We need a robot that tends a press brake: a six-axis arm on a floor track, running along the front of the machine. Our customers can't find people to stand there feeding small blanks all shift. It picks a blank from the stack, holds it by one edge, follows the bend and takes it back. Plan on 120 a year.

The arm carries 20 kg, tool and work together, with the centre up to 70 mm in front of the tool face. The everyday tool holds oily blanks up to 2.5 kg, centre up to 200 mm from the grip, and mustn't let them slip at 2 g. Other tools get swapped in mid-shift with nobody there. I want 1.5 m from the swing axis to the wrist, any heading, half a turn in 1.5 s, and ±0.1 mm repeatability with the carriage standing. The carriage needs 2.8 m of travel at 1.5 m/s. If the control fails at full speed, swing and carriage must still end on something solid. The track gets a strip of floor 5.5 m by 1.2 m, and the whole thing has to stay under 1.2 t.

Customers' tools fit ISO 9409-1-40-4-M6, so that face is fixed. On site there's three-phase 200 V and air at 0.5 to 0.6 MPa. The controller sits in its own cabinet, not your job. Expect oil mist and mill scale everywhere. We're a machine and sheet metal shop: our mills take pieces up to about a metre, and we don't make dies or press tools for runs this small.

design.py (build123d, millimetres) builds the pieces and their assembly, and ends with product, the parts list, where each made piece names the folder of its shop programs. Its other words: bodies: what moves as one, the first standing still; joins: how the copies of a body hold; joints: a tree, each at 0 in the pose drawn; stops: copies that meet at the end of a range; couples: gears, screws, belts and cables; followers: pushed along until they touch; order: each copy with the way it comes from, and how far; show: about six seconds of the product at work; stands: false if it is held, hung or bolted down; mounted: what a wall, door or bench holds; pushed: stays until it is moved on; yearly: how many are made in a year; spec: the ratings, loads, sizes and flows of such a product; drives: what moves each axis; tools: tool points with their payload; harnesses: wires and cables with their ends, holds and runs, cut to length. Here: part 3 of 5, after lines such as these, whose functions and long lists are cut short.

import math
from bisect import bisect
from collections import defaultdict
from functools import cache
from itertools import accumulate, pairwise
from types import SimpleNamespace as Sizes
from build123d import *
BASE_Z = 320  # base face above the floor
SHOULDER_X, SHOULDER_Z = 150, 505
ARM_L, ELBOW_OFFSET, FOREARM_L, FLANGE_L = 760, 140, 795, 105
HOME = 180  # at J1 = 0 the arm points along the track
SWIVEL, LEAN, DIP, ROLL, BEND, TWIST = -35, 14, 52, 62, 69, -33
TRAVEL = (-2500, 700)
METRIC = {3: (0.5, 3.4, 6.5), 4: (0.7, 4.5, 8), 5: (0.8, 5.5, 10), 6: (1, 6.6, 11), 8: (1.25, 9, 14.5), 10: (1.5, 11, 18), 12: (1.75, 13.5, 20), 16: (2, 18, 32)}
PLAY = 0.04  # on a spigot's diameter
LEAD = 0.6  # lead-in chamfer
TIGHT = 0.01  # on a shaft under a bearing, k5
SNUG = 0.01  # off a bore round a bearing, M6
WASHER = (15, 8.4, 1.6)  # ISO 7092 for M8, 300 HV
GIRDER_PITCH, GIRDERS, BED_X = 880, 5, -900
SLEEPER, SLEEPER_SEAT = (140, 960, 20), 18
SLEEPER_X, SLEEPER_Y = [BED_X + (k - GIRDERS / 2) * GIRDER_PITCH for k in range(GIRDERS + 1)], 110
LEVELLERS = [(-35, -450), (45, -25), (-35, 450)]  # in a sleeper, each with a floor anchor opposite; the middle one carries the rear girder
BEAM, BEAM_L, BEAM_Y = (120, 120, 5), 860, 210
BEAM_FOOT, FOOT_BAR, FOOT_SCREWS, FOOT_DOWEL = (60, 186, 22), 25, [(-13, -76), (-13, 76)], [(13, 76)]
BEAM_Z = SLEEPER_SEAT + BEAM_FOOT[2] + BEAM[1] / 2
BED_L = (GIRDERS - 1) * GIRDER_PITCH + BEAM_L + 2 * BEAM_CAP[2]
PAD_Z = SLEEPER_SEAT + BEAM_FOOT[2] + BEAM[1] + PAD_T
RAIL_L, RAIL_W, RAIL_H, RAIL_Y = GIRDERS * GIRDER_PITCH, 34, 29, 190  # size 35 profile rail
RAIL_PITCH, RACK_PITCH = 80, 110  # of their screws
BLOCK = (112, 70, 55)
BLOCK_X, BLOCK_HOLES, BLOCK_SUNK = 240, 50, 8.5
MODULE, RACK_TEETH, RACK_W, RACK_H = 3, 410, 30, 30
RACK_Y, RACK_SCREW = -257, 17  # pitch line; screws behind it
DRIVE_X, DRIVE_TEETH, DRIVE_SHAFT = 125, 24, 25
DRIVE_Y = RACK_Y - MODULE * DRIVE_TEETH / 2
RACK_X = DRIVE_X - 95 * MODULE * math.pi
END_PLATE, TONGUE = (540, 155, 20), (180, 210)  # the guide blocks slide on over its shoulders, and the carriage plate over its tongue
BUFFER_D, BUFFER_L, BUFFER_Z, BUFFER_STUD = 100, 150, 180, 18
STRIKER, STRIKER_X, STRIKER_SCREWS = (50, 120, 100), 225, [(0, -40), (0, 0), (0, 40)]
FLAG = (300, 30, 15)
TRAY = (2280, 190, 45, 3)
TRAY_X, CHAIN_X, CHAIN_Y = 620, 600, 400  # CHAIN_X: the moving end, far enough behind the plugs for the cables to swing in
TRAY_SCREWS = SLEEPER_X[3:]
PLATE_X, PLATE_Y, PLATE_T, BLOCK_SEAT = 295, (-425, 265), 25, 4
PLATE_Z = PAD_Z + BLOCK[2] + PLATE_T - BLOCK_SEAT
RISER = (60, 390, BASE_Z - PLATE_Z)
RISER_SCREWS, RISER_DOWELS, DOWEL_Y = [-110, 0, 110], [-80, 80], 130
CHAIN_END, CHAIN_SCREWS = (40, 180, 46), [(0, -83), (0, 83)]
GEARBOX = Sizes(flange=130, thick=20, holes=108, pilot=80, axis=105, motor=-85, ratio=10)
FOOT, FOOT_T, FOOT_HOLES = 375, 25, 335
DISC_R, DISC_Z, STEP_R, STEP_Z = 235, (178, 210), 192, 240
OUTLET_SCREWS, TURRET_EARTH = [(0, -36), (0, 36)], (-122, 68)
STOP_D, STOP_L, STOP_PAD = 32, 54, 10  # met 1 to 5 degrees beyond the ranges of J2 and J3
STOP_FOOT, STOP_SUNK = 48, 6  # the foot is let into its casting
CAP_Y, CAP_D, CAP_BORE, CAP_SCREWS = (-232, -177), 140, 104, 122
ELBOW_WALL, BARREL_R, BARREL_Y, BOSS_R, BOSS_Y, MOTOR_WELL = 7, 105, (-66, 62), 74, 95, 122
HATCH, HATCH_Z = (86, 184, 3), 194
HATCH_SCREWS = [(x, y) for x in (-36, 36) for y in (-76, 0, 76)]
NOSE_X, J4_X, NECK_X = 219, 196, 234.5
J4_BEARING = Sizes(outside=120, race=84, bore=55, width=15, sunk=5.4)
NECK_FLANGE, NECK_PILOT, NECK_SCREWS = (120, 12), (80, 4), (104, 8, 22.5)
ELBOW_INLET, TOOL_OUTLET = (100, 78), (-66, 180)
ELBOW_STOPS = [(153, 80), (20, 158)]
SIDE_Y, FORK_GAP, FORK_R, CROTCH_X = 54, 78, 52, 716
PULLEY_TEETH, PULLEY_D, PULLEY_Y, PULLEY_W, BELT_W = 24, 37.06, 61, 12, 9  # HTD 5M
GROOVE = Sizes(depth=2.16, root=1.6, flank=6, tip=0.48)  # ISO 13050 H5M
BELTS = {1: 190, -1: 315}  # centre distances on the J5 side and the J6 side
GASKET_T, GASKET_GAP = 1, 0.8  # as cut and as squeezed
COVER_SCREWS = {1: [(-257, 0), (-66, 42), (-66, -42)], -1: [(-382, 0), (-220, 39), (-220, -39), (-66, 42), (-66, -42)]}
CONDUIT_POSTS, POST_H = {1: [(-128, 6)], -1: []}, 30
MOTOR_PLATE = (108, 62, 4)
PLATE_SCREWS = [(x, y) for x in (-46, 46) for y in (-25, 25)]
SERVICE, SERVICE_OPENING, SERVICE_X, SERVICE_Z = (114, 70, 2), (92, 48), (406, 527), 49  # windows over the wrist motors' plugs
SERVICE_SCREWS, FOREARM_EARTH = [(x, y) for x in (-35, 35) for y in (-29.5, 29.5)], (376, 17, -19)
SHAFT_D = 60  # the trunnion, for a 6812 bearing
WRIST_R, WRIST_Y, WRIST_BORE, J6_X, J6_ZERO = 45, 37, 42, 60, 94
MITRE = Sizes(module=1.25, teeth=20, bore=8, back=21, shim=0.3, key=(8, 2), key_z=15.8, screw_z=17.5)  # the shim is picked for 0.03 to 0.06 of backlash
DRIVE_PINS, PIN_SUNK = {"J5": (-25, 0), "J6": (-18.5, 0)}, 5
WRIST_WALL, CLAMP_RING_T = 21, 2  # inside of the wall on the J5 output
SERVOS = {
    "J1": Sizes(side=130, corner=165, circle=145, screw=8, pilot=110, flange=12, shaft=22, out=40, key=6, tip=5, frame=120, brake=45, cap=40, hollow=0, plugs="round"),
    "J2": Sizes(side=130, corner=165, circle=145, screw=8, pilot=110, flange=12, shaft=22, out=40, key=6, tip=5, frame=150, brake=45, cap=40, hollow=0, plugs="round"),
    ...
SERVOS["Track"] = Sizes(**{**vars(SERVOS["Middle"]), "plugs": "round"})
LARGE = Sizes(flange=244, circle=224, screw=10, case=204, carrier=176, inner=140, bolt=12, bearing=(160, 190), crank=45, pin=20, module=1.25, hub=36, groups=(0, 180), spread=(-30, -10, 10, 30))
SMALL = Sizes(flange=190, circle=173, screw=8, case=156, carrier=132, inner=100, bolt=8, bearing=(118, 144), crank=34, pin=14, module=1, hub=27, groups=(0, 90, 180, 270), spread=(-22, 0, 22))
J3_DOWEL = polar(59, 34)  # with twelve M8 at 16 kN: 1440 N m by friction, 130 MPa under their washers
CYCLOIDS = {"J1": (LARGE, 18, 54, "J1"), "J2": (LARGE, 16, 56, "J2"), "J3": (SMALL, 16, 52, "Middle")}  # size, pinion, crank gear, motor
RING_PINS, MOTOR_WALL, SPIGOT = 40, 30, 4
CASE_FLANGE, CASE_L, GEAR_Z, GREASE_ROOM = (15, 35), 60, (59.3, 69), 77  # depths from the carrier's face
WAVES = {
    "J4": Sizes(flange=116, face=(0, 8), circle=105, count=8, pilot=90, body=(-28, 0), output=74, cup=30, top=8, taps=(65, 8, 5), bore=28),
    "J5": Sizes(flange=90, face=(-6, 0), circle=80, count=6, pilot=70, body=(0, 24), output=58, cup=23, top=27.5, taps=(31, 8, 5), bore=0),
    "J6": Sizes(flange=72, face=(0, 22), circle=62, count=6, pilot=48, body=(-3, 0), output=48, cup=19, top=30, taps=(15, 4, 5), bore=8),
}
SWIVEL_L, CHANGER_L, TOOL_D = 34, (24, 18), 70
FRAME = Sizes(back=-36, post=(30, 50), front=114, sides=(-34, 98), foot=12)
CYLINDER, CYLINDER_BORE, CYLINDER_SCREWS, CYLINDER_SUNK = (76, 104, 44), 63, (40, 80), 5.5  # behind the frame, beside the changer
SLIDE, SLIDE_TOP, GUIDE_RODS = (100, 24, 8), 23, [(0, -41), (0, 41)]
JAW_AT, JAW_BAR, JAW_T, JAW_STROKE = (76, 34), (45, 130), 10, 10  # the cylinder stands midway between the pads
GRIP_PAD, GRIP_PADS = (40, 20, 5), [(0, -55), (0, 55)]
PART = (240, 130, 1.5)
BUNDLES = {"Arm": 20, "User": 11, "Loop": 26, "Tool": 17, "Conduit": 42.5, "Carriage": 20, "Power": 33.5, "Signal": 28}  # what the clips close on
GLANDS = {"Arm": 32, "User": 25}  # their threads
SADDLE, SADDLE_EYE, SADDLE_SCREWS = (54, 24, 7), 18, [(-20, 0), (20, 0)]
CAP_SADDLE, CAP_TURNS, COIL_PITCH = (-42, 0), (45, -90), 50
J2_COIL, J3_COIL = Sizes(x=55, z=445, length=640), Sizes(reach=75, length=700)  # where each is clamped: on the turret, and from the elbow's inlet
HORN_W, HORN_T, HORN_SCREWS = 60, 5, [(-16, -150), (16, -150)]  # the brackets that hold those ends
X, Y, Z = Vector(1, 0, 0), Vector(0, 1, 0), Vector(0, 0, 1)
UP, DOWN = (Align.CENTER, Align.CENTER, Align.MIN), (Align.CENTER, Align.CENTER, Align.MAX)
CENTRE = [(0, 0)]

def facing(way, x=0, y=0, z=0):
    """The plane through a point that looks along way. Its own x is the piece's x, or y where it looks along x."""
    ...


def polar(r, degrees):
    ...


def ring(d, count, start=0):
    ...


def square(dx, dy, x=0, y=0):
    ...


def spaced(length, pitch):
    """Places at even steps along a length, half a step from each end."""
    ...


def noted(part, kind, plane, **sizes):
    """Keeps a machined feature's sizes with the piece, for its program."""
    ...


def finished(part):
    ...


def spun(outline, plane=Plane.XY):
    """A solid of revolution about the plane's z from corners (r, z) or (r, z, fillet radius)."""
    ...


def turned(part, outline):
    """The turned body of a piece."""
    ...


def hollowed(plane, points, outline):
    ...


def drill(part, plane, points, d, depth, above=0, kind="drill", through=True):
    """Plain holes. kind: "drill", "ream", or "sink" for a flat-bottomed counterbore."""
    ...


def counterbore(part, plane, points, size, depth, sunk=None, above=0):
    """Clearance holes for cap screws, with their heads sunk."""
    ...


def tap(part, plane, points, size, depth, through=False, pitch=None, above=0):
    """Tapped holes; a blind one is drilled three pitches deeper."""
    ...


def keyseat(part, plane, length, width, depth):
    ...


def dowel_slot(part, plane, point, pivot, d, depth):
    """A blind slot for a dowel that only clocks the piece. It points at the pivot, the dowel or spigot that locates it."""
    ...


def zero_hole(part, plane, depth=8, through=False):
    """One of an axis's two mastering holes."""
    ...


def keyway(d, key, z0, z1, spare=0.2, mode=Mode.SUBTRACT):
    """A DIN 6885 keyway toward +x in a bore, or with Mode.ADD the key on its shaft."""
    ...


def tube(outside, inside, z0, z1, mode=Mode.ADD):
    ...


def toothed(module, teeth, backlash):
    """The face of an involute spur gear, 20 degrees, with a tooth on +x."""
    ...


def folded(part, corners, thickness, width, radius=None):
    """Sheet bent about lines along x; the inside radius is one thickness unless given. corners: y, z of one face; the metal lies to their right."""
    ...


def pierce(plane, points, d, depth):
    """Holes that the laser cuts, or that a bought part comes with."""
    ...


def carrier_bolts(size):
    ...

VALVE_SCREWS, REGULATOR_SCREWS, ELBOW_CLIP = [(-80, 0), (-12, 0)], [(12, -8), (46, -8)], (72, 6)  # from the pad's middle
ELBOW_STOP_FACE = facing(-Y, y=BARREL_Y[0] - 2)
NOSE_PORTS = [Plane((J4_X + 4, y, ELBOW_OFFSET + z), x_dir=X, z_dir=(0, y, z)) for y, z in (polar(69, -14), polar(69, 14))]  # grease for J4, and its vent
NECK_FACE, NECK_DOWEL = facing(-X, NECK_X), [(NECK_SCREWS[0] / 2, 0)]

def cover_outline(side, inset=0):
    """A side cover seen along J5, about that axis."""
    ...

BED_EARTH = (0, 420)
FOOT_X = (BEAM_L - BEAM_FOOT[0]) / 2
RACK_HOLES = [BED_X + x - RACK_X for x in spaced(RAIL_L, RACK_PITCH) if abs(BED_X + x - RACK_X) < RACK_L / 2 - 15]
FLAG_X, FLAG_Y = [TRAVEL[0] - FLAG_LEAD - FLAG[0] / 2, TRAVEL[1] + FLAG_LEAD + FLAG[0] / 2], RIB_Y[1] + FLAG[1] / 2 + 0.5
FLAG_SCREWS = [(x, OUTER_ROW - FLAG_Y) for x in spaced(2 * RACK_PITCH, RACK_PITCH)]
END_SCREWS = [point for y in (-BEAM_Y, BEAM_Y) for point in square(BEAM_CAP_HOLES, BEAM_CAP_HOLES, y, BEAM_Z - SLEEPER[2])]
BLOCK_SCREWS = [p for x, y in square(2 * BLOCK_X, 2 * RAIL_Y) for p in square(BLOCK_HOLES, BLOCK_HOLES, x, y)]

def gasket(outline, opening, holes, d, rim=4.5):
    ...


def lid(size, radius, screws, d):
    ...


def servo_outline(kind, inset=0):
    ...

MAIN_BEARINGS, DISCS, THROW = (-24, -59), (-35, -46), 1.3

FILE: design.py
PINION_TOP, PINION_NECK, KEYWAY_END = 24, 46, 3


def input_pinion(joint):
    s, teeth, _, motor = CYCLOIDS[joint]
    m, tip, neck = SERVOS[motor], s.module * (teeth + 2) / 2, s.module * (teeth - 2.5) / 2 - 0.3
    end, floor, hole, r = -GEAR_Z[1] - 1, MOTOR_WALL - m.out, METRIC[m.tip][1] / 2, m.shaft / 2
    with BuildPart() as part:
        turned(part, [(hole, end), (tip, end), (tip, -CASE_L), (neck, -CASE_L), (neck, -PINION_NECK), (tip, -PINION_NECK), (tip, -22), (s.hub / 2, -17), (s.hub / 2, PINION_TOP - LEAD),
                      (s.hub / 2 - LEAD, PINION_TOP), (r + LEAD, PINION_TOP), (r, PINION_TOP - LEAD), (r, floor), (hole, floor)])
        with BuildSketch(Plane.XY.offset(end)):
            Circle(tip + 1)
            add(toothed(s.module, teeth, 0.08), mode=Mode.SUBTRACT)
        extrude(amount=-CASE_L - end, mode=Mode.SUBTRACT)
        keyway(m.shaft, m.key, KEYWAY_END, PINION_TOP)
        drill(part, facing(X, s.hub / 2, 0, KEYWAY_END), CENTRE, m.key + 1, s.hub / 2 - r + 1.5)  # run-out for the slotting tool
    return finished(part)


@cache
def make_j1_pinion():
    return input_pinion("J1")


@cache
def make_j2_pinion():
    return input_pinion("J2")


@cache
def make_j3_pinion():
    return input_pinion("J3")


CAP_T = 10


@cache
def make_hub_cap():
    """Closes each end of the lower arm and carries one end of the harness's coil"""
    r = CAP_BORE / 2 - 0.1
    with BuildPart() as part:
        turned(part, [(0, -3), (r - LEAD, -3), (r, LEAD - 3), (r, 0), (CAP_D / 2, 0), (CAP_D / 2, CAP_T - 3), (CAP_D / 2 - 3, CAP_T), (0, CAP_T)])
        top = facing(Z, z=CAP_T)
        tap(part, facing(Z, *CAP_SADDLE, CAP_T), SADDLE_SCREWS, 6, CAP_T + 3, through=True)
        drill(part, top, ring(CAP_SCREWS, 4, 45), 5.5, CAP_T)
    return finished(part)


@cache
def make_stop_bush():
    r, foot, hole, low = STOP_D / 2, (STOP_FOOT - PLAY) / 2, 8.5, -STOP_SUNK
    with BuildPart() as part:
        turned(part, [(hole + LEAD, low), (foot - LEAD, low), (foot, low + LEAD), (foot, 2), (r + 2, 2), (r, 4), (r, STOP_L - LEAD), (r - LEAD, STOP_L), (hole + LEAD, STOP_L), (hole, STOP_L - LEAD), (hole, low + LEAD)])
    return finished(part)


@cache
def make_stop_pad():
    with BuildPart() as part:
        tube(STOP_D + 2 * STOP_PAD, STOP_D + 0.1, 4, STOP_L)
    return part.part


@cache
def make_motor_collar():
    """Closes the well round the J3 motor, squeezed by 30%"""
    with BuildPart() as part:
        with BuildSketch():
            Circle(MOTOR_WELL / 2 + 3.5)
            add(servo_outline("Middle", 3.5), mode=Mode.SUBTRACT)
        extrude(amount=10)
    return finished(part)


@cache
def make_elbow_cover():
    with BuildPart() as part:
        lid(HATCH, 8, HATCH_SCREWS, 5.5)
    return finished(part)


@cache
def make_elbow_gasket():
    return gasket(RectangleRounded(*HATCH[:2], 8), RectangleRounded(HATCH[0] - 28, HATCH[1] - 22, 10), HATCH_SCREWS, 5.5)


# ---------------------------------------------------------------- strain wave units: seat at z = 0, output toward +z
def wave_sizes(joint):
    """The unit, the ends of its case and the radius of its flexspline."""
    w = WAVES[joint]
    return w, min(w.face + w.body), max(w.face + w.body), w.cup


TORQUE_PINS = ring(66, 2)
J4_SEAL, J4_HUB, J4_HUB_SCREWS_Z, J4_WAY_R = 80, 40, -14, 42.5  # outsides of the seal and of the generator's hub; the grease ways run behind the seal
J4_HUB_SCREWS = [facing(way, z=J4_HUB_SCREWS_Z).offset(J4_HUB / 2) for way in (X, Y)]
J6_RETAINER, J6_WASHER = (47.7, 26, 1), (12, 3.4, 1)


@cache
def make_circular_spline(joint):
    w, z0, z1, cup = wave_sizes(joint)
    r = w.output / 2
    with BuildPart() as part:
        tube(w.flange - PLAY, 0, *w.face)
        tube(w.pilot - PLAY, 0, *w.body)
        inlet, seat = {"J4": SERVOS["J4"].pilot / 2, "J5": 8.03, "J6": cup + 0.5}[joint], J4_SEAL / 2 if joint == "J4" else r + 2
        hollowed(Plane.XY, CENTRE, [(0, z0), (inlet, z0), (inlet, z0 + 3), (cup + 0.3, z0 + 3), (cup + 0.3, z1 - 10.5), (r + 0.3, z1 - 10.5), (r + 0.3, z1 - 8), (seat, z1 - 8), (seat, z1 - 2), (r + 0.3, z1 - 2), (r + 0.3, z1), (0, z1)])
        screws = ring(w.circle, w.count, {"J4": 22.5, "J5": 0, "J6": 30}[joint])
        pierce(facing(Z, z=w.face[1]), screws, 5.5 if joint == "J4" else 4.5, w.face[1] - w.face[0])
        if joint == "J4":
            pierce(facing(-Z, z=z0), ring(SERVOS["J4"].circle, 4, 45), 4, 12)
            for port, (low, high) in zip(NOSE_PORTS, ((z0 + 2.5, z0 + 5), (z0 + 12, z1 - 14))):  # grease goes in behind the teeth, and out before them
                way = Vector(port.z_dir.Y, port.z_dir.Z)
                tube(2 * cup + 6, 0, low, high, Mode.SUBTRACT)
                pierce(Plane(way * w.flange / 2 + Z * 4, z_dir=way), CENTRE, 2.5, w.flange / 2 - J4_WAY_R + 1.2)
                pierce(Plane(way * J4_WAY_R + Z * 4), CENTRE, 2, 2.75 - low)
                pierce(Plane(way * (J4_WAY_R + 1.2) + Z * (low + 1.25), z_dir=way), CENTRE, 2.2, J4_WAY_R - cup)
        if joint == "J6":
            pierce(facing(Z, z=z1), screws, 7.6, 5)
            pierce(facing(Z, z=z1), TORQUE_PINS, 3, 6)
    return part.part


@cache
def make_flexspline(joint):
    w, z0, z1, cup = wave_sizes(joint)
    r, hole = (w.output - PLAY) / 2, 12 if joint == "J4" else 0
    race = [] if joint == "J4" else [(r, z1 - 8.03), (r - 3, z1 - 8.03), (r - 3, z1 - 1.97), (r, z1 - 1.97)]
    with BuildPart() as part:
        add(spun([(cup - 1, z0 + 3.5), (cup, z0 + 3.5), (cup, z1 - 10), (r, z1 - 10), *race, (r, w.top), (hole, w.top), (hole, z1 - 10), (cup - 1, z1 - 10)]))
        pierce(facing(Z, z=w.top), ring(*w.taps[:2]), w.taps[2], 9.6)
        if joint in DRIVE_PINS:
            pierce(facing(Z, z=w.top), [DRIVE_PINS[joint]], 5, PIN_SUNK)
    return part.part


@cache
def make_output_ring(joint):
    """Between case and output: the crossed rollers of J5 and J6, the lip seal of J4."""
    w, _, z1, _ = wave_sizes(joint)
    with BuildPart() as part:
        tube(*((J4_SEAL, w.output) if joint == "J4" else (w.output + 4, w.output - 6)), z1 - 8, z1 - 2)
    return part.part


@cache
def make_wave_generator(joint):
    w, z0, z1, cup = wave_sizes(joint)
    with BuildPart() as part:
        tube(2 * cup - 2.06, 0, z0 + (4 if joint == "J4" else 3.1), z0 + 10)
        if joint == "J4":  # its shoulder lies on the end of the motor's shaft, and leaves a sealing gap round the cable sleeve
            shoulder = z0 + SERVOS["J4"].out
            tube(J4_HUB, SLEEVE[0] + 0.6, z0 + 10, z1 - 12)
            tube(w.bore, 0, z0, shoulder, Mode.SUBTRACT)
            keyway(w.bore, SERVOS["J4"].key, z0, shoulder)
            for plane in J4_HUB_SCREWS:
                pierce(plane, CENTRE, 4, 7)
        elif joint == "J5":
            m = SERVOS["Wrist"]
            tube(16, 0, SIDE_Y - PULLEY_Y, z0 + 4)
            tube(m.shaft - 0.02, 0, -m.out, z0)
            keyway(m.shaft, m.key, 1 - m.out, -8, 0, Mode.ADD)
        else:
            tube(16, 0, z0 - J6_RETAINER[2], z0 + 4)
            with BuildSketch(Plane.XY.offset(z0 + 10)):  # bore with a flat
                Circle(w.bore / 2)
                split(bisect_by=facing(-X, w.bore / 2 - 0.97))
            extrude(amount=-12, mode=Mode.SUBTRACT)
    return part.part


# ---------------------------------------------------------------- forearm and wrist
J4_OUT = J4_X + WAVES["J4"].top
SLEEVE, SLEEVE_PIN_X = (20, 16, 46), J4_OUT + 7  # outside, bore, rear end
HUB_SEAT = J4_OUT + 22  # under the screws that join hub, bearing and reducer


@cache
def make_j4_shaft():
    """The hub between the bearing's inner ring and the forearm's flange. Along z, measured like the forearm's x."""
    seat, pilot, end, back = J4_BEARING.bore / 2 - 0.01, NECK_PILOT[0] / 2 - 0.01, NECK_X + NECK_PILOT[1], NOSE_X + 1.5
    grip, rim = (SLEEVE[0] - 0.09) / 2, NECK_FLANGE[0] / 2 + 1
    with BuildPart() as part:
        turned(part, [(grip, J4_OUT - 3), (11.98, J4_OUT - 3), (11.98, J4_OUT + 0.3), (seat - LEAD, J4_OUT + 0.3), (seat, J4_OUT + 1), (seat, NOSE_X), (40, NOSE_X), (40, back), (rim - LEAD, back), (rim, back + LEAD),
                      (rim, NECK_X - LEAD), (rim - LEAD, NECK_X), (pilot, NECK_X), (pilot, end - LEAD), (pilot - LEAD, end), (22, end), (21, end - 1), (21, J4_OUT + 16), (grip, J4_OUT + 16)])
        counterbore(part, facing(Z, z=end), ring(*WAVES["J4"].taps[:2]), 5, end - NOSE_X, sunk=end - HUB_SEAT)
        tap(part, facing(Z, z=NECK_X), ring(*NECK_SCREWS), 6, NECK_X - back, through=True)
        drill(part, facing(Z, z=NECK_X), NECK_DOWEL, 6, 7, kind="ream", through=False)
        drill(part, facing(X, seat, 0, SLEEVE_PIN_X), CENTRE, 4, 18.5, kind="ream")
    return finished(part)


@cache
def make_cable_sleeve():
    outside, inside, rear = SLEEVE
    r, hole, top = outside / 2, inside / 2, J4_OUT + 19
    with BuildPart() as part:
        turned(part, [(hole + 1, rear), (r, rear), (r, top), (hole + 1, top), (hole, top - 1), (hole, rear + 1)])
        drill(part, facing(X, r, 0, SLEEVE_PIN_X), CENTRE, 4.2, 3)
    return finished(part)


@cache
def make_j4_bearing_outer():
    b, w = J4_BEARING, WAVES["J4"]
    with BuildPart() as part:
        tube(b.outside - 0.02, b.race + 0.06, 0, b.width)
        for d, depth in ((5.5, b.width), (9.5, b.sunk)):
            pierce(facing(Z, z=b.width), ring(w.circle, w.count, 22.5), d, depth)
    return part.part


@cache
def make_j4_bearing_inner():
    b = J4_BEARING
    with BuildPart() as part:
        tube(b.race, b.bore, 0, b.width)
        pierce(facing(Z, z=b.width), ring(*WAVES["J4"].taps[:2]), 5.5, b.width)
    return part.part


@cache
def make_forearm_cover():
    with BuildPart() as part:
        lid(SERVICE, 14, SERVICE_SCREWS, 4.5)
    return finished(part)


@cache
def make_forearm_gasket():
    return gasket(RectangleRounded(*SERVICE[:2], 14), RectangleRounded(*SERVICE_OPENING, 8), SERVICE_SCREWS, 4.5, 2)


@cache
def make_clamp_ring():
    """Spreads the load of the eight screws on the J5 output: at 9 kN each they hold 167 N m."""
    with BuildPart() as part:
        tube(WRIST_BORE - 1, 20, 0, CLAMP_RING_T)
        drill(part, facing(Z, z=CLAMP_RING_T), ring(*WAVES["J5"].taps[:2]), 5.5, CLAMP_RING_T)
    return finished(part)


@cache
def make_ring(outside, inside, width):
    with BuildPart() as part:
        tube(outside, inside, 0, width)
    return part.part


@cache
def make_motor_plate():
    m = SERVOS["Wrist"]
    with BuildPart() as part:
        with BuildSketch():
            RectangleRounded(*MOTOR_PLATE[:2], 5)
            with Locations(*PLATE_SCREWS):
                SlotOverall(8, 4.5, mode=Mode.SUBTRACT)  # to tension the belt
            Circle(m.pilot / 2 + 0.15, mode=Mode.SUBTRACT)
        extrude(amount=MOTOR_PLATE[2])
        tap(part, facing(Z, z=MOTOR_PLATE[2]), ring(m.circle, 4, 45), m.screw, MOTOR_PLATE[2], through=True)
    return finished(part)


def belt_gap(offset=0):
    """One side of an HTD 5M groove on +x, or of a cutter's path that far from it: tip, middle and foot of the tip's radius, end of the flank, and the bottom."""
    r, along, across = PULLEY_D / 2, Vector(polar(1, GROOVE.flank)), Vector(polar(1, GROOVE.flank + 90))
    centre = Vector(r - GROOVE.depth + GROOVE.root, 0)
    start = centre + across * (GROOVE.root + GROOVE.tip)
    corner = start + along * (math.sqrt((r - GROOVE.tip) ** 2 - start.dot(across) ** 2) - start.dot(along))
    ways = (corner.normalized(), (corner.normalized() - across).normalized(), -across)
    return [*(corner + way * (GROOVE.tip + offset) for way in ways), centre + across * (GROOVE.root - offset), centre - X * (GROOVE.root - offset)]


@cache
def make_pulley():
    """24 teeth, HTD 5M, with one flange."""
    m, r = SERVOS["Wrist"], PULLEY_D / 2
    hole, left = m.shaft / 2, belt_gap()
    right = [Vector(p.X, -p.Y) for p in left]
    with BuildSketch() as gap:
        with BuildLine():
            for side in (left, right):
                ThreePointArc(*side[:3])
                Line(*side[2:4])
            ThreePointArc(*left[3:], right[3])
            Polyline(left[0], left[0] * 1.1, right[0] * 1.1, right[0])
        make_face()
    with BuildPart() as part:
        turned(part, [(hole + 0.4, 0), (r + 2, 0), (r + 2, 1.2), (r, 1.2), (r, PULLEY_W), (hole + 0.4, PULLEY_W), (hole, PULLEY_W - 0.4), (hole, 0.4)])
        top = facing(Z, z=PULLEY_W)
        with BuildSketch(top):
            with PolarLocations(0, PULLEY_TEETH):
                add(gap.sketch)
        extrude(amount=PULLEY_W - 1.2, dir=-Z, mode=Mode.SUBTRACT)
        noted(part, "grooves", top, count=PULLEY_TEETH, side=belt_gap, form=GROOVE, depth=PULLEY_W - 1.2)
        keyway(m.shaft, m.key, 0, PULLEY_W)
        tap(part, facing(Y, 0, r, PULLEY_W / 2), CENTRE, 4, r - hole + 0.5, through=True)
    return finished(part)


@cache
def make_belt(side):
    """Its teeth are left undrawn"""
    with BuildPart() as part:
        with BuildSketch():
            with Locations((-BELTS[side] / 2, 0)):
                SlotCenterToCenter(BELTS[side], PULLEY_D + 3.4)
                SlotCenterToCenter(BELTS[side], PULLEY_D + 0.04, mode=Mode.SUBTRACT)
        extrude(amount=BELT_W)
    return part.part


@cache
def make_j5_gasket():
    return gasket(cover_outline(1), cover_outline(1, 5), COVER_SCREWS[1], 4.5)


@cache
def make_j6_gasket():
    return gasket(cover_outline(-1), cover_outline(-1, 4.5), COVER_SCREWS[-1], 4.5)


TRUNNION = (MITRE.back, SIDE_Y + 2)  # its ends, from the wrist's centre
JOURNAL = (12 + TIGHT) / 2  # radius under a 6201 bearing
MITRE_KEY = Plane((MITRE.bore / 2, 0, MITRE.key_z), x_dir=Z, z_dir=X)


@cache
def make_trunnion():
    inner, outer = TRUNNION
    spigot, r, seat = WRIST_BORE / 2 - 0.015, (SHAFT_D + TIGHT) / 2, (32 - SNUG) / 2
    with BuildPart() as part:
        turned(part, [(seat + LEAD, inner), (spigot - LEAD, inner), (spigot, inner + LEAD), (spigot, WRIST_Y), (r - LEAD, WRIST_Y), (r, WRIST_Y + LEAD), (r, SIDE_Y), (r + 2, SIDE_Y), (r + 2, outer),
                      (seat + LEAD, outer), (seat, outer - LEAD), (seat, outer - 10), (14, outer - 10), (14, inner + 10), (seat, inner + 10), (seat, inner + LEAD)])
        drill(part, facing(Z, z=outer), ring(51, 4, 45), 4.5, outer - WRIST_Y)
    return finished(part)


@cache
def make_bearing_retainer():
    with BuildPart() as part:
        with BuildSketch():
            Circle(46.2)
            Circle(37, mode=Mode.SUBTRACT)
            with Locations(*ring(85, 4, 45)):
                Circle(1.7, mode=Mode.SUBTRACT)
        extrude(amount=2)
    return finished(part)


def flat(part, z0, z1):
    """A flat, 1 deep, on an 8 mm shaft end."""
    plane = Plane((MITRE.bore / 2 - 1, 0, (z0 + z1) / 2), x_dir=Z, z_dir=X)
    with Locations(plane):
        Box(z1 - z0, MITRE.bore, 1.1, align=UP, mode=Mode.SUBTRACT)
    noted(part, "step", plane, width=z1 - z0, length=MITRE.bore, above=1)


@cache
def make_cross_shaft():
    m, (inner, outer), end = SERVOS["Wrist"], TRUNNION, PULLEY_Y + PULLEY_W
    tip, seat = MITRE.bore / 2 - 0.01, m.shaft / 2 - 0.01
    with BuildPart() as part:
        turned(part, [(0, 10), (tip - 0.4, 10), (tip, 10.4), (tip, inner + 0.3), (5.6, inner + 0.3), (JOURNAL, inner + 1), (JOURNAL, outer), (8, outer), (8, PULLEY_Y), (seat, PULLEY_Y), (seat, end - 0.4), (seat - 0.4, end), (0, end)])
        keyseat(part, MITRE_KEY, *MITRE.key, 1.2)
        keyseat(part, Plane((m.shaft / 2, 0, PULLEY_Y + PULLEY_W / 2), x_dir=Z, z_dir=X), 10, m.key, 2.4)
    return finished(part)


@cache
def make_parallel_key(length, width):
    with BuildPart() as part:
        with BuildSketch():
            SlotOverall(length - 0.02, width - 0.02)
        extrude(amount=width)
    return part.part


J6_BEARINGS, J6_HUB_END = (27, 46), J6_X + WAVES["J6"].body[0] + 10


@cache
def make_j6_shaft():
    tip, (first, second), end = MITRE.bore / 2 - 0.01, J6_BEARINGS, J6_HUB_END - 0.5
    with BuildPart() as part:
        turned(part, [(0, 10), (tip - 0.4, 10), (tip, 10.4), (tip, MITRE.back), (5.6, MITRE.back), (JOURNAL, MITRE.back + 0.7), (JOURNAL, first + 10), (8, first + 10), (8, second), (JOURNAL, second), (JOURNAL, second + 9.3), (5.6, second + 10),
                      (tip, second + 10), (tip, end - 0.4), (tip - 0.4, end), (0, end)])
        keyseat(part, MITRE_KEY, *MITRE.key, 1.2)
        flat(part, second + 10, end + 1)
        tap(part, facing(Z, z=end), CENTRE, 3, 7.5)
    return finished(part)


@cache
def make_j6_washer():
    """Under the screw that draws the J6 wave generator against its shaft's shoulder."""
    with BuildPart() as part:
        tube(*J6_WASHER[:2], 0, J6_WASHER[2])
    return finished(part)


@cache
def make_j6_retainer():
    """Lies under the J6 reducer's spigot, and keeps the outer ring of the bearing below."""
    with BuildPart() as part:
        tube(*J6_RETAINER[:2], 0, J6_RETAINER[2])
    return finished(part)


@cache
def make_mitre_gear():
    """The cone's apex is the origin."""
    m, cone = MITRE.module, MITRE.module * MITRE.teeth / math.sqrt(2)
    heel = Plane((cone / math.sqrt(2), 0, cone / math.sqrt(2)), x_dir=(1, 0, -1), z_dir=(1, 0, 1))
    flank = [(-1.5 * m, 0.86 * m), (-0.6 * m, 0.83 * m), (0, 0.72 * m), (0.5 * m, 0.53 * m), (m, 0.28 * m)]
    on_cone = lambda part_way, height: tuple((heel.from_local_coords((height, 0, 0)) * part_way))[::2]
    with BuildPart() as part:
        add(spun([(MITRE.bore / 2, on_cone(0.72, -1.25 * m)[1]), on_cone(0.72, -1.25 * m), on_cone(1, -1.25 * m), on_cone(1, -2.8 * m), (10, MITRE.back - MITRE.shim), (MITRE.bore / 2, MITRE.back - MITRE.shim)]))
        corners = [heel.from_local_coords((x, y, 0)) for x, y in flank + [(x, -y) for x, y in flank[::-1]]]
        tooth = Solid.make_loft([Wire.make_polygon([p * part_way for p in corners]) for part_way in (0.73, 0.99)], ruled=True)
        with PolarLocations(0, MITRE.teeth):
            add(tooth)
        pierce(facing(X, 10.5, 0, MITRE.screw_z), CENTRE, 4, 8)
        keyway(MITRE.bore, MITRE.key[1], 0, MITRE.back)
    return part.part


FLANGE_PIN, FLANGE_PIN_SUNK = (20, 0), 7


@cache
def make_tool_flange():
    """ISO 9409-1-40-4-M6; its face is z = 0."""
    w = WAVES["J6"]
    seat = J6_X + w.top - FLANGE_L
    recess = (w.output + PLAY) / 2  # F7, so that the output and the drive pin go in together
    with BuildPart() as part:
        turned(part, [(0, seat), (recess, seat), (recess, seat - 1.6), (recess + 0.4, seat - 2), (29, seat - 2), (29, -6 - LEAD), (29 - LEAD, -6), (24.99, -6), (24.99, -LEAD), (25 - LEAD, 0),
                      (12.5 + LEAD, 0), (12.5, -LEAD), (12.5, -11), (0, -11)])
        tap(part, Plane.XY, ring(40, 4, 45), 6, -seat, through=True)
        drill(part, Plane.XY, [FLANGE_PIN], 6, 8, kind="ream", through=False)
        drill(part, facing(Z, z=-11), ring(*w.taps[:2]), 5.5, -seat - 11)
        drill(part, facing(-Z, z=seat), [DRIVE_PINS["J6"]], 5, 8, kind="ream", through=False)
        zero_hole(part, facing(Y, 0, 29, J6_ZERO - FLANGE_L), 6)
    return finished(part)


# ---------------------------------------------------------------- tool
SWIVEL_PORT = facing(-Z, 102, 0, 5)  # the hoses leave toward the axis of J5


@cache
def make_swivel_collar():
    """Stiffens the two pins that keep the swivel's stator from turning"""
    inner, outer, height = 29.5, 37.5, 22
    with BuildPart() as part:
        turned(part, [(inner + LEAD, 0), (outer, 0), (outer, height), (inner + LEAD, height), (inner, height - LEAD), (inner, LEAD)])
        drill(part, facing(Z, z=height), TORQUE_PINS, 3, height, kind="ream")
        zero_hole(part, Plane((*polar(outer, 135), J6_ZERO - J6_X - WAVES["J6"].face[1]), z_dir=polar(1, 135)), outer - inner + 0.5, through=True)
    return finished(part)

@cache
def make_swivel_rotor():
    with BuildPart() as part:
        add(spun([(0, -4), (12.48, -4), (12.48, 0), (31, 0), (31, 3.95), (29, 3.95), (29, SWIVEL_L - 3.95), (31, SWIVEL_L - 3.95), (31, SWIVEL_L), (12.5, SWIVEL_L), (12.5, SWIVEL_L - 5), (0, SWIVEL_L - 5)]))
        top = facing(Z, z=SWIVEL_L)
        pierce(top, ring(40, 4, 45), 6.6, SWIVEL_L)
        pierce(top, ring(40, 4, 45), 11, SWIVEL_L - 15)
        pierce(top, ring(40, 4), 6, 12)
        pierce(facing(-Z), [FLANGE_PIN], 6.02, 9)
    return part.part


@cache
def make_swivel_stator():
    with BuildPart() as part:
        with Locations(SWIVEL_PORT):
            with Locations((-26, 0)):
                Box(84, 22, 24, align=DOWN)
        tube(76, 58.06, 4, SWIVEL_L - 4)
        pierce(facing(-Z, z=4), TORQUE_PINS, 3.1, 9)
    return part.part


LOCK_Z = 7  # the changer's ball race


@cache
def make_changer_master():
    with BuildPart() as part:
        add(spun([(0, -4), (12.48, -4), (12.48, 0), (TOOL_D / 2, 0, 1), (TOOL_D / 2, CHANGER_L[0], 1), (12, CHANGER_L[0]), (12, CHANGER_L[0] + 12, 2), (0, CHANGER_L[0] + 12)]))
        with Locations((0, 0, CHANGER_L[0] + LOCK_Z)), PolarLocations(11.5, 6):
            Sphere(2.5)  # locking balls
        top = facing(Z, z=CHANGER_L[0])
        pierce(top, ring(40, 4, 45), 6.6, CHANGER_L[0])
        pierce(top, ring(40, 4, 45), 11, CHANGER_L[0] - 15)
    return part.part


FRAME_DOWELS = ring(60, 2, 135)
TOOL_PORTS = facing(Y, 0, 44, CHANGER_L[1] / 2)


@cache
def make_changer_plate():
    with BuildPart() as part:
        with Locations(TOOL_PORTS):
            Box(44, 16, 18, align=DOWN)
        tube(TOOL_D, 24.04, 0, CHANGER_L[1])
        with Locations((0, 0, LOCK_Z)):
            Torus(11.5, 2.52, mode=Mode.SUBTRACT)
        top = facing(Z, z=CHANGER_L[1])
        pierce(top, ring(40, 4, 45), 11, CHANGER_L[1])
        pierce(top, ring(50, 4), 6, 14)
        pierce(top, FRAME_DOWELS, 5, 6)
    return part.part


FRAME_SCREWS = [polar(25, turn) for turn in (90, 180, 270)]
PART_Z = SLIDE_TOP + JAW_T + GRIP_PAD[2]
POST_Z = PART_Z + PART[2] + GRIP_PAD[2]
POST_SCREWS, SLIDE_SCREWS = [(sum(FRAME.post) / 2, JAW_AT[1] + y) for y in (-50, 0, 50)], [(0, -26), (0, 26)]


@cache
def make_gripper_frame():
    f, (rear, front) = FRAME, FRAME.post
    with BuildPart() as part:
        with BuildSketch(facing(-Y, y=f.sides[1])):
            Polygon((f.back, 0), (f.front, 0), (f.front, f.foot), (front, f.foot), (front, POST_Z), (rear, POST_Z), (rear, f.foot), (f.back, f.foot), align=None)
        extrude(amount=f.sides[1] - f.sides[0])
        counterbore(part, facing(Z, z=f.foot), FRAME_SCREWS, 6, f.foot)
        slot, hole = [(x, -y) for x, y in FRAME_DOWELS]
        drill(part, facing(-Z), [hole], 5, 7, kind="ream", through=False)
        dowel_slot(part, facing(-Z), slot, hole, 5, 7)
        tap(part, facing(-Z, *JAW_AT), square(*CYLINDER_SCREWS), 5, f.foot, through=True)
        keyseat(part, Plane((*JAW_AT, 0), x_dir=Y, z_dir=-Z), SLIDE[0] + 2, SLIDE[1] + 2, f.foot + 0.5)  # the slide passes
        tap(part, facing(Z, z=POST_Z), POST_SCREWS, 6, 15)
    return finished(part)


CYLINDER_PORTS = facing(Y, 0, CYLINDER[1] / 2, -CYLINDER[2] / 2)
PISTON_Z = JAW_STROKE + 6 - CYLINDER[2]


@cache
def make_cylinder_body():
    with BuildPart() as part:
        Box(*CYLINDER, align=DOWN)
        chamfer(part.edges().filter_by(Axis.Z), 2)
        with Locations(CYLINDER_PORTS):
            with Locations((-29, 0)):  # check valve beside the closing port, with its hand vent
                Box(14, 36, 12, align=UP)
                Cylinder(3, 14, align=UP)
        pierce(Plane.XY, square(*CYLINDER_SCREWS), 5.5, CYLINDER[2])
        pierce(facing(-Z, z=-CYLINDER[2]), square(*CYLINDER_SCREWS), 9, CYLINDER_SUNK)
        pierce(Plane.XY, GUIDE_RODS, 10.06, CYLINDER[2] - 2)
        pierce(Plane.XY, CENTRE, 16.06, -PISTON_Z)
        tube(CYLINDER_BORE + 0.06, 0, PISTON_Z - JAW_STROKE, PISTON_Z + 10.5, Mode.SUBTRACT)
    return part.part


@cache
def make_cylinder_slide():
    with BuildPart() as part:
        with BuildSketch(Plane.XY.offset(SLIDE_TOP)):
            SlotOverall(*SLIDE[:2], rotation=90)
        extrude(amount=-SLIDE[2])
        with Locations(*[(*point, SLIDE_TOP) for point in GUIDE_RODS]):
            Cylinder(5, SLIDE_TOP - PISTON_Z + 2, align=DOWN)
        tube(16, 0, PISTON_Z, SLIDE_TOP)
        tube(CYLINDER_BORE, 0, PISTON_Z, PISTON_Z + 8)
        pierce(facing(Z, z=SLIDE_TOP), SLIDE_SCREWS, 5, SLIDE[2])
    return part.part


@cache
def make_fixed_jaw():
    back, front = FRAME.post[0] - 4, JAW_AT[0] + JAW_BAR[0] / 2
    with BuildPart() as part:
        with BuildSketch():
            with Locations(((back + front) / 2, JAW_AT[1])):
                RectangleRounded(front - back, JAW_BAR[1] + 2, 3)
        extrude(amount=JAW_T)
        drill(part, facing(Z, z=JAW_T), POST_SCREWS, 6.6, JAW_T)
    return finished(part)


@cache
def make_moving_jaw():
    with BuildPart() as part:
        Box(*JAW_BAR, JAW_T, align=UP)
        counterbore(part, facing(Z, z=JAW_T), SLIDE_SCREWS, 5, JAW_T)
    return finished(part)


@cache
def make_grip_pad():
    with BuildPart() as part:
        with BuildSketch():
            RectangleRounded(*GRIP_PAD[:2], 3)
        extrude(amount=GRIP_PAD[2])
    return finished(part)


@cache
def make_sheet_part():
    length, width, thickness = PART
    with BuildPart() as part:
        folded(part, [(width / 2, 2), (47, 0), (-47, 0), (-width / 2, 2)], thickness, length)
    return part.part


# ---------------------------------------------------------------- fittings
ISLAND_PLUG, ISLAND_AIR, ISLAND_OUT = facing(Y, -62, 34, 40), facing(X, -22, 16, 50), facing(X, -22, -13, 20)
REGULATOR_IN, REGULATOR_OUT = facing(Y, 29, 34, 20), facing(-X, 14, 16, 50)


@cache
def make_valve_island():
    with BuildPart() as part:
        with Locations((-46, 2, 0)):
            Box(84, 64, 6, align=UP)
        with Locations((-46, 22, 0)):
            Box(84, 24, 28, align=UP)
        with Locations((-47, 2, 0)):
            Box(50, 64, 56, align=UP)
        with Locations((-62, 26, 28)):
            Box(58, 16, 24, align=UP)
        with Locations((-47, -4, 56)):
            with GridLocations(12, 0, 4, 1):
                Box(10, 50, 9, align=UP)  # solenoids
        pierce(facing(Z, z=6), VALVE_SCREWS, 6.6, 6)
    return part.part


@cache
def make_regulator():
    with BuildPart() as part:
        with Locations((29, 8, 0)):
            Box(48, 50, 6, align=UP)
        with Locations((29, 18, 0)):
            Box(30, 32, 70, align=UP)
        add(spun([(0, 0), (6, 0), (6, 8), (14, 8), (14, 22, 2), (12, 22), (12, 20), (0, 20)], facing(Y, 27, 34, 60)))  # gauge
        add(spun([(0, 0), (12, 0), (11, 24, 3), (0, 24)], facing(-Y, 29, 2, 46)))  # knob
        pierce(facing(Z, z=6), REGULATOR_SCREWS, 6.6, 6)
    return part.part


NUT_H = 7


def clip_eye(bundle):
    """Where a P-clip holds its bundle, from its screw."""
    return BUNDLES[bundle] / 2 + 10.5, 0, BUNDLES[bundle] / 2 + 2


@cache
def make_clip(bundle, nut=0):
    """With a nut on its tab, it is screwed from the far side of a wall."""
    x, _, z = clip_eye(bundle)
    with BuildPart() as part:
        with BuildSketch(Plane.XZ):
            with Locations((-8, 0)):
                Rectangle(x + 8, 2, align=(Align.MIN, Align.MIN))
            with Locations((x, z)):
                Circle(z - 0.1)
                Circle(z - 2.1, mode=Mode.SUBTRACT)
        extrude(amount=7, both=True)
        pierce(facing(Z, z=2), CENTRE, 6.6, 2)
        if nut:
            tube(11, 6, 0, nut)
    return part.part


@cache
def make_saddle():
    """The bundle runs along y."""
    r = BUNDLES["Arm"] / 2
    with BuildPart() as part:
        with BuildSketch():
            RectangleRounded(*SADDLE[:2], 5)
        extrude(amount=SADDLE[2])
        with BuildSketch(Plane.XZ):
            Rectangle(2 * r + 7, SADDLE_EYE, align=(Align.CENTER, Align.MIN))
            with Locations((0, SADDLE_EYE)):
                Circle(r + 3.5)
                Circle(r, mode=Mode.SUBTRACT)
        extrude(amount=SADDLE[1] / 2, both=True)
        pierce(facing(Z, z=SADDLE[2]), SADDLE_SCREWS, 6.6, SADDLE[2])
    return part.part


HORN_Y = [y - CAP_T - 2 * SADDLE_EYE - COIL_PITCH for y in CAP_Y]
TURRET_SADDLE = facing(Y, 0, HORN_Y[0], J2_COIL.z)
# The elbow's bracket lies on the two stop posts: x from the first to the second, z away from the housing.
POST_LINE = Vector(ELBOW_STOPS[1][0] - ELBOW_STOPS[0][0], 0, ELBOW_STOPS[1][1] - ELBOW_STOPS[0][1])
POST_TOPS = Plane(ELBOW_STOP_FACE.from_local_coords((*ELBOW_STOPS[0], STOP_L)), x_dir=POST_LINE, z_dir=-Y)
ELBOW_SADDLE = Plane(POST_TOPS.to_local_coords(Vector(ELBOW_INLET[0], HORN_Y[1], ELBOW_INLET[1])) + X * J3_COIL.reach, x_dir=Y, z_dir=-Z)


@cache
def make_turret_horn():
    with BuildPart() as part:
        folded(part, [(HORN_Y[0], J2_COIL.z + 16), (HORN_Y[0], 300), (-215, STEP_Z + HORN_T), (-135, STEP_Z + HORN_T)], HORN_T, HORN_W)
        pierce(facing(Z, z=STEP_Z + HORN_T), HORN_SCREWS, 7, HORN_T)
        tap(part, TURRET_SADDLE, SADDLE_SCREWS, 6, HORN_T, through=True)
    return finished(part)


@cache
def make_elbow_horn():
    """Its origin lies beside the saddle, on the line of the posts."""
    (x, y, z), web, half = ELBOW_SADDLE.origin, -40, 18
    with BuildPart() as part:
        folded(part, [(y + 30, z), (web, z), (web, HORN_T), (15, HORN_T)], HORN_T, 2 * POST_LINE.length)
        with BuildSketch() as plan:
            with Locations((POST_LINE.length / 2 - x, -5)):
                RectangleRounded(POST_LINE.length + 32, 40, 12)
            Rectangle(2 * half, 200)
        extrude(plan.sketch, z + HORN_T, mode=Mode.INTERSECT)
        pierce(facing(Z, z=HORN_T), [(-x, 0), (POST_LINE.length - x, 0)], 17, HORN_T)
        tap(part, Plane((0, y, z + HORN_T), x_dir=Y, z_dir=Z), SADDLE_SCREWS, 6, HORN_T, through=True)
    return finished(part)


@cache
def make_conduit_post():
    with BuildPart() as part:
        with BuildSketch():
            RegularPolygon(6.5, 6, major_radius=False)
        extrude(amount=POST_H)
        tube(6, 0, -9, 0)
        pierce(facing(Z, z=POST_H), CENTRE, 6, 14)
    return part.part


GLAND_H = 16


@cache
def make_gland(bundle):
    r = GLANDS[bundle] / 2
    with BuildPart() as part:
        with BuildSketch():
            RegularPolygon(r + 1.5, 6, major_radius=False)
        extrude(amount=5)
        add(spun([(0, -8), (r, -8), (r, 5), (r + 0.5, 5), (r + 0.5, GLAND_H, 4), (0, GLAND_H)]))
        Cylinder(BUNDLES[bundle] / 2, 40, mode=Mode.SUBTRACT)
    return part.part


@cache
def make_turret_gland():
    with BuildPart() as part:
        with BuildSketch():
            SlotOverall(88, 52, rotation=90)
        extrude(amount=4)
        add(spun([(0, 4), (18, 4), (17, GLAND_H, 3), (0, GLAND_H)]))
        Cylinder(BUNDLES["Loop"] / 2, 40, mode=Mode.SUBTRACT)
        pierce(facing(Z, z=4), OUTLET_SCREWS, 6.6, 4)
    return part.part


@cache
def make_grease_nipple():
    with BuildPart() as part:
        with BuildSketch():
            RegularPolygon(4.5, 6, major_radius=False)
        extrude(amount=3)
        add(spun([(0, -6), (4, -6), (4, 3), (2.4, 5), (3.3, 7.5, 1), (1.5, 10), (0, 10)]))
    return part.part


@cache
def make_vent_plug():
    with BuildPart() as part:
        add(spun([(0, -8), (4, -8), (4, 0), (6, 0), (6, 3, 0.5), (0, 3)]))
        with BuildSketch(Plane.XY.offset(3)):
            RegularPolygon(2, 6, major_radius=False)
        extrude(amount=-4, mode=Mode.SUBTRACT)
    return part.part


STUD_SEAT = 6  # the face under the ring terminal


@cache
def make_earth_stud():
    with BuildPart() as part:
        add(spun([(0, -10), (4, -10), (4, 0), (3, 0), (3, STUD_SEAT + 10, 0.5), (0, STUD_SEAT + 10)]))
        for z, across, height in ((0, 13, STUD_SEAT), (STUD_SEAT + 1.2, 10, 6)):  # collar and nut
            with BuildSketch(Plane.XY.offset(z)):
                RegularPolygon(across / 2, 6, major_radius=False, rotation=30)
            extrude(amount=height)
    return part.part


HEADS = {3: (5.5, 2.5), 4: (7, 3), 5: (8.5, 4), 6: (10, 5), 8: (13, 6), 10: (16, 8), 12: (18, 10), 16: (24, 14)}  # ISO 4762: head, key


@cache
def make_screw(size, length):
    head, key = HEADS[size]
    with BuildPart() as part:
        add(spun([(0, -length), (size / 2, -length), (size / 2, 0), (head / 2, 0), (head / 2, 0.9 * size), (head / 2 - 0.1 * size, size), (0, size)]))
        with BuildSketch(Plane.XY.offset(size)):
            RegularPolygon(key / 2, 6, major_radius=False)
        extrude(amount=-0.55 * size, mode=Mode.SUBTRACT)
    return part.part


@cache
def make_nut(size, across, height):
    """ISO 4032."""
    flat, corner = across / 2 - 0.1, 0.585 * across
    with BuildPart() as part:
        with BuildSketch():
            RegularPolygon(across / 2, 6, major_radius=False)
        extrude(amount=height)
        add(spun([(size / 2, 0), (flat, 0), (corner, height / 10), (corner, 0.9 * height), (flat, height), (size / 2, height)]), mode=Mode.INTERSECT)
    return part.part


@cache
def make_set_screw():
    with BuildPart() as part:
        add(spun([(0, -6), (1.5, -6), (2, -5.5), (2, 0), (0, 0)]))
        with BuildSketch():
            RegularPolygon(1, 6, major_radius=False)
        extrude(amount=-2, mode=Mode.SUBTRACT)
    return part.part


@cache
def make_dowel(d, length):
    with BuildPart() as part:
        Cylinder(d / 2, length, align=UP)
        chamfer(part.edges().filter_by(GeomType.CIRCLE), d / 10)
    return part.part


# ---------------------------------------------------------------- where each copy goes, in the order of assembly
FLOOR = Location()
BASE = Pos(0, 0, BASE_Z) * Rot(0, 0, HOME)
TURRET = BASE * Rot(0, 0, SWIVEL)
ARM = TURRET * Pos(SHOULDER_X, 0, SHOULDER_Z) * Rot(0, LEAN, 0)
ELBOW = ARM * Pos(0, 0, ARM_L) * Rot(0, DIP - LEAN, 0)
NOSE = ELBOW * Pos(0, 0, ELBOW_OFFSET)
FOREARM = NOSE * Rot(ROLL, 0, 0)
WRIST = FOREARM * Pos(FOREARM_L, 0, 0) * Rot(0, -BEND, 0)
FLANGE = WRIST * facing(X, FLANGE_L).location * Rot(0, 0, TWIST)
GRIPPER = FLANGE * Pos(0, 0, SWIVEL_L + sum(CHANGER_L))
FLIP = Rot(180, 0, 0)

PLACES, BODIES, JOINS, JOINTS, COUPLES, MOTORS = defaultdict(list), defaultdict(list), [], [], [], {}
BENCHES = [[]]  # the order of assembly, and the groups that are being built aside


def spot(frame, *at):
    return [round(v, 3) for v in (frame * Pos(*at)).position]


def heading(frame, *way):
    return [round(v, 6) for v in ((frame * Pos(*(way or (0, 0, 1)))).position - frame.position).normalized()]


def on(frame, plane, lift=0, turn=0):
    return frame * plane.location * Pos(0, 0, lift) * Rot(0, 0, turn)


def copy_of(piece, body_name, place):
    PLACES[piece].append(place)
    BODIES[body_name].append(f"{piece}-{len(PLACES[piece])}")
    return BODIES[body_name][-1]


def put(copies, frame, travel):
    """A step: the copies come from the frame's +z, or from its -z if the travel is negative."""
    BENCHES[-1].append({"put": list(copies), "from": heading(frame, 0, 0, travel), "travel": abs(travel)})
    return copies


def fit(piece, body_name, frame, travel=60, points=CENTRE):
    return put([copy_of(piece, body_name, frame * Pos(*point)) for point in points], frame, travel)


def screw(size, length, body_name, frame, points=CENTRE):
    return fit(f"Screw M{size}x{length}", body_name, frame, length + 15, points)


def washed(length, body_name, frame, points):
    """M8 screws on hardened washers."""
    fit("Hard washer", body_name, frame, 25, points)
    screw(8, length, body_name, frame * Pos(0, 0, WASHER[2]), points)


def aside():
    BENCHES.append([])


def mount(name, frame, travel):
    steps = BENCHES.pop()
    BENCHES[-1].append({"group": name, "steps": steps})
    put(["@" + name], frame, travel)


def join(kind, firsts, seconds):
    JOINS.extend([a, b, kind] for a in firsts for b in seconds)


def hinge(name, parent, child, frame, *limits):
    JOINTS.append({"name": name, "type": "hinge", "on": parent, "moves": child, "at": spot(frame), "axis": heading(frame), **({"range": list(limits)} if limits else {})})


def servo(axis, kind, body_name, frame, turn=0, travel=80):
    """A motor whose sockets are turned by turn."""
    case = frame * Rot(0, 0, turn)
    fixed = [copy_of(f"{kind} motor {piece}", body_name, case) for piece in ("stator", "brake", "encoder")]
    rotor = copy_of(f"{kind} motor rotor", f"{axis} rotor", frame)
    put([*fixed, rotor], frame, travel)
    hinge(f"{axis} rotor", body_name, f"{axis} rotor", frame)
    MOTORS[axis] = Sizes(kind=kind, case=case, stator=fixed[0], brake=fixed[1], encoder=fixed[2], rotor=rotor)


def bearing(kind, outer_body, inner_body, frame, travel):
    return put([copy_of(f"Bearing {kind} outer", outer_body, frame), copy_of(f"Bearing {kind} inner", inner_body, frame)], frame, travel)


def clip(bundle, body_name, frame):
    """A P-clip with its screw; gives its hold on the harness."""
    name = fit(f"{bundle} clip", body_name, frame, 20)[0]
    screw(6, 12, body_name, frame * Pos(0, 0, 2))
    return {"by": name, "at": spot(frame, *clip_eye(bundle)), "along": heading(frame, 0, 1, 0)}


def hanger(bundle, body_name, frame, wall, length):
    """The screw of a P-clip that hangs inside a wall, put in from outside; gives the clip's hold on the harness."""
    closed = screw(6, length, body_name, frame * Pos(0, 0, -wall) * FLIP)[0]
    return {"by": f"{bundle} hanger-1", "at": spot(frame, *clip_eye(bundle)), "along": heading(frame, 0, 1, 0), "after": closed}


def saddle(body_name, frame, length):
    """A two-screw clamp, which can't swivel; gives its hold on the harness."""
    name = fit("Saddle", body_name, frame, 20)[0]
    screw(6, length, body_name, frame * Pos(0, 0, SADDLE[2]), SADDLE_SCREWS)
    return {"by": name, "at": spot(frame, 0, 0, SADDLE_EYE), "along": heading(frame, 0, 1, 0)}


def gland(bundle, body_name, frame):
    return {"by": fit(f"{bundle} gland", body_name, frame, 12)[0], "at": spot(frame, 0, 0, GLAND_H / 2 - 4), "along": heading(frame)}


def stops(body_name, frame, points):
    for bush, pad in zip(fit("Stop bush", body_name, frame, 30, points), fit("Stop pad", body_name, frame, 60, points)):
        join("glue", [bush], [pad])
    return frame * Pos(0, 0, STOP_L)


def cover(name, body_name, frame, travel):
    """A cover on its squeezed gasket."""
    fit(f"{name} gasket", body_name, frame * Pos(0, 0, (GASKET_GAP - GASKET_T) / 2), travel)
    fit(f"{name} cover", body_name, frame * Pos(0, 0, GASKET_GAP), travel)


def earth(body_name, frame, travel=25):
    """An earthing stud; gives the wire's end on it."""
    return {"on": fit("Earth stud", body_name, frame, travel)[0], "by": "ring M6", "at": spot(frame, 0, 0, STUD_SEAT), "out": heading(frame, 1, 0, 0), "row": heading(frame)}


def cycloid(joint, carrier_body, case_body, frame, ratio, case_turn):
    """A reducer with its O-ring, bolted into the casting that takes its case."""
    size, pinion, gear = CYCLOIDS[joint][:3]
    aside()
    case, carrier = copy_of(f"{joint} reducer case", case_body, frame * Rot(0, 0, case_turn)), copy_of(f"{joint} reducer carrier", carrier_body, frame)
    unit = [case, carrier, copy_of(f"{joint} lip seal", case_body, frame * Pos(0, 0, -11.5))]
    unit += [copy_of(f"{joint} main bearing", case_body, frame * Pos(0, 0, z)) for z in MAIN_BEARINGS]
    unit += [copy_of(f"{joint} cycloid disc", carrier_body, frame * Pos(0, 0, z) * Rot(0, 0, turn)) for z, turn in zip(DISCS, (0, 180))]
    output = carrier if joint != "J2" else unit[4]
    for name, turn in ((f"{joint} crank A", 90), (f"{joint} crank B", 270)):
        place = frame * Rot(0, 0, turn) * Pos(size.crank, 0) * Rot(0, 0, 0 if pinion % 4 else 180 / gear)
        unit.append(copy_of(f"{joint} crank", name, place))
        hinge(name, carrier_body, name, place * Pos(0, 0, -15))
        COUPLES.append({"follows": name, "drive": joint, "ratio": ratio, "between": [unit[-1], output], "unit": True})
    COUPLES.append({"follows": f"{joint} rotor", "drive": name, "ratio": -gear / pinion, "between": [f"{joint} pinion-1", unit[-1]]})
    put(unit, frame, 80)
    if size is SMALL:  # on the bench, with the carrier's back on the anvil
        join("press", [carrier], fit("Elbow dowel", carrier_body, frame * Pos(*J3_DOWEL, -8), 20))
    fit("Large O-ring" if size is LARGE else "Small O-ring", case_body, frame * Pos(0, 0, -CASE_FLANGE[1] - 7), -40)
    mount(f"{joint} reducer", frame, 90)
    screw(size.screw, 40 if size is LARGE else 35, case_body, frame * Pos(0, 0, -CASE_FLANGE[0]), ring(size.circle, 12, 15 + case_turn))


def main_drive(joint, body_name, frame, turn):
    """The carrier's bolts, then the motor with its pinion."""
    size, *_, kind = CYCLOIDS[joint]
    m, seat = SERVOS[kind], frame * Pos(0, 0, MOTOR_WALL)
    if size is LARGE:
        screw(size.bolt, 35, body_name, seat * Pos(0, 0, -size.bolt - 1), carrier_bolts(size))
    else:
        washed(35, body_name, seat * Pos(0, 0, -size.bolt - 1 - WASHER[2]), carrier_bolts(size))
    aside()
    servo(joint, kind, body_name, seat, turn)
    fit(f"{joint} pinion", f"{joint} rotor", frame, -50)
    screw(m.tip, 80, f"{joint} rotor", frame * Pos(0, 0, -GEAR_Z[1] - 1) * FLIP)
    mount(f"{joint} motor", frame, 230 if joint == "J3" else 115)
    screw(m.screw, 20 if joint == "J3" else 25, body_name, seat * Pos(0, 0, m.flange), ring(m.circle, 4, 45))


def strain_wave(joint, case_body, output_body, input_body, frame, turn, ratio, travel):
    """The unit goes on whole, or over its wave generator where that has been fixed on its shaft before."""
    unit = [copy_of(f"{joint} circular spline", case_body, frame), copy_of("J4 lip seal" if joint == "J4" else f"{joint} crossed roller", case_body, frame),
            copy_of(f"{joint} flexspline", output_body, frame * Rot(0, 0, turn))]
    if not PLACES[f"{joint} wave generator"]:
        unit.append(copy_of(f"{joint} wave generator", input_body, frame))
    COUPLES.append({"follows": input_body, "drive": joint, "ratio": ratio, "between": [f"{joint} wave generator-1", unit[2]], "unit": True})
    return put(unit, frame, travel)


def mitre_gear(body_name, frame):
    """Shim, key, gear, and the set screw that bears on the key."""
    fit("Mitre shim", body_name, frame * Pos(0, 0, MITRE.back - MITRE.shim), -30)
    fit("Mitre key", body_name, on(frame, MITRE_KEY, -1.2), 15)
    fit("Mitre gear", body_name, frame, -30)
    fit("Set screw", body_name, on(frame, facing(X, MITRE.bore / 2 + 6.8, 0, MITRE.screw_z)), 15)


# The bed
sleepers = fit("Sleeper", "bed", Pos(0, SLEEPER_Y), 50, [(x, 0) for x in SLEEPER_X])
levellers = [(x + dx, SLEEPER_Y + y) for x in SLEEPER_X for dx, y in LEVELLERS]
fit("Lock nut", "bed", Pos(0, 0, SLEEPER[2]), 30, levellers)
screw(16, 50, "bed", Pos(0, 0, 50), levellers)
for k, x in enumerate(spaced(RAIL_L, GIRDER_PITCH)):
    for side, row in ((-1, "front"), (1, "rear")):
        girder = Pos(BED_X + x, side * BEAM_Y) * Rot(0, 0, 90 - 90 * side)
        soles = [girder * Pos(side * along, 0, SLEEPER_SEAT) for along in (-FOOT_X, FOOT_X)]
        for sleeper, sole in zip(sleepers[k:], soles):
            join("press", [sleeper], fit("Base dowel", "bed", sole * Pos(0, 0, -10), 30, FOOT_DOWEL))
        aside()
        beam = fit("Beam", "bed", girder * Pos(0, 0, BEAM_Z))
        for sole, outward in zip(soles, (-1, 1)):
            join("weld", beam, fit("Beam cap", "bed", on(girder, facing(X * outward, z=BEAM_Z), BEAM_L / 2), 30) + fit("Beam foot", "bed", sole, -30))
        join("weld", beam, fit("Rail pad", "bed", girder * Pos(0, 0, PAD_Z)))
        mount(f"{row} girder {k + 1}", girder, 200)
        for sole in soles:
            screw(10, 35, "bed", sole * Pos(0, 0, BEAM_FOOT[2]), FOOT_SCREWS)
bed_ends = [Pos(BED_X, 0, SLEEPER[2]) * Rot(0, 0, turn) * facing(X, BED_L / 2).location for turn in (0, 180)]
for end in bed_ends:
    put([copy_of("End plate", "bed", end)], FLOOR, PAD_Z)
    screw(8, 30, "bed", end * Pos(0, 0, END_PLATE[2]), END_SCREWS)
bed_earth = earth("bed", Pos(TRAY_SCREWS[0], SLEEPER_Y, SLEEPER[2]) * Pos(*BED_EARTH) * Rot(0, 0, 90))
for y in (-RAIL_Y, RAIL_Y):
    fit("Rail", "bed", Pos(BED_X, y, PAD_Z))
    screw(8, 30, "bed", Pos(BED_X, y, PAD_Z + RAIL_H - 12), [(x, 0) for x in spaced(RAIL_L, RAIL_PITCH)])
    for x in (-BLOCK_X, BLOCK_X):
        put([copy_of("Guide block", "carriage", Pos(x, y, PAD_Z))], facing(X).location, BED_X + BED_L / 2 + BLOCK[0] - x)
fit("Rack", "bed", Pos(RACK_X, RACK_Y, PAD_Z))
screw(8, 30, "bed", Pos(RACK_X, RACK_Y + RACK_SCREW, PAD_Z + RACK_H - 13), [(x, 0) for x in RACK_HOLES])
fit("Limit flag", "bed", Pos(0, FLAG_Y, PAD_Z), 60, [(x, 0) for x in FLAG_X])
screw(8, 16, "bed", Pos(0, FLAG_Y, PAD_Z + FLAG[2] - 9), [(x + dx, dy) for x in FLAG_X for dx, dy in FLAG_SCREWS])
for end in bed_ends:
    fit("End buffer", "bed", end * Pos(0, BUFFER_Z - SLEEPER[2]) * FLIP)
fit("Chain tray", "bed", Pos(TRAY_X, CHAIN_Y, SLEEPER[2]))
tray_floor = Pos(0, CHAIN_Y, SLEEPER[2] + TRAY[3])
screw(6, 12, "bed", tray_floor, [(x, y) for x in TRAY_SCREWS[1:] for dx, y in CHAIN_SCREWS])
chain_fixed = tray_floor * Pos(TRAY_SCREWS[0], 0)
fit("Chain end", "bed", chain_fixed)
screw(6, 60, "bed", chain_fixed * Pos(0, 0, CHAIN_END[2]), CHAIN_SCREWS)

# The carriage and its drive
deck = Pos(0, 0, PLATE_Z)
JOINTS.append({"name": "track", "type": "slide", "on": "bed", "moves": "carriage", "at": [0, -RAIL_Y, PAD_Z + 20], "axis": [1, 0, 0], "range": list(TRAVEL)})
aside()
fit("Carriage plate", "carriage", deck)
for x in (-STRIKER_X, STRIKER_X):
    fit("Striker", "carriage", deck * Pos(x, 0, -PLATE_T), -30)
    screw(12, 35, "carriage", deck * Pos(x, 0, -13), STRIKER_SCREWS)
mount("carriage plate", deck, 120)
screw(8, 25, "carriage", deck * Pos(0, 0, -BLOCK_SUNK), BLOCK_SCREWS)
for turn, pin in ((0, "Base dowel"), (180, "Diamond pin")):
    riser = deck * Rot(0, 0, turn) * Pos(FOOT_HOLES / 2, 0)
    join("press", ["Carriage plate-1"], fit("Base dowel", "carriage", riser * Pos(0, 0, -10), 30, [(0, y) for y in RISER_DOWELS]))
    join("press", fit("Riser", "carriage", riser), fit(pin, "carriage", riser * Pos(0, -DOWEL_Y, RISER[2] - 11) * Rot(0, 0, -math.degrees(math.atan2(DOWEL_Y, FOOT_HOLES / 2)))))
    screw(12, 60, "carriage", riser * Pos(0, 0, RISER[2] - 21), [(0, y) for y in RISER_SCREWS])
gearbox = deck * Pos(DRIVE_X, DRIVE_Y)
gearbox_inlet = on(gearbox, facing(-X, GEARBOX.motor, 0, GEARBOX.axis))
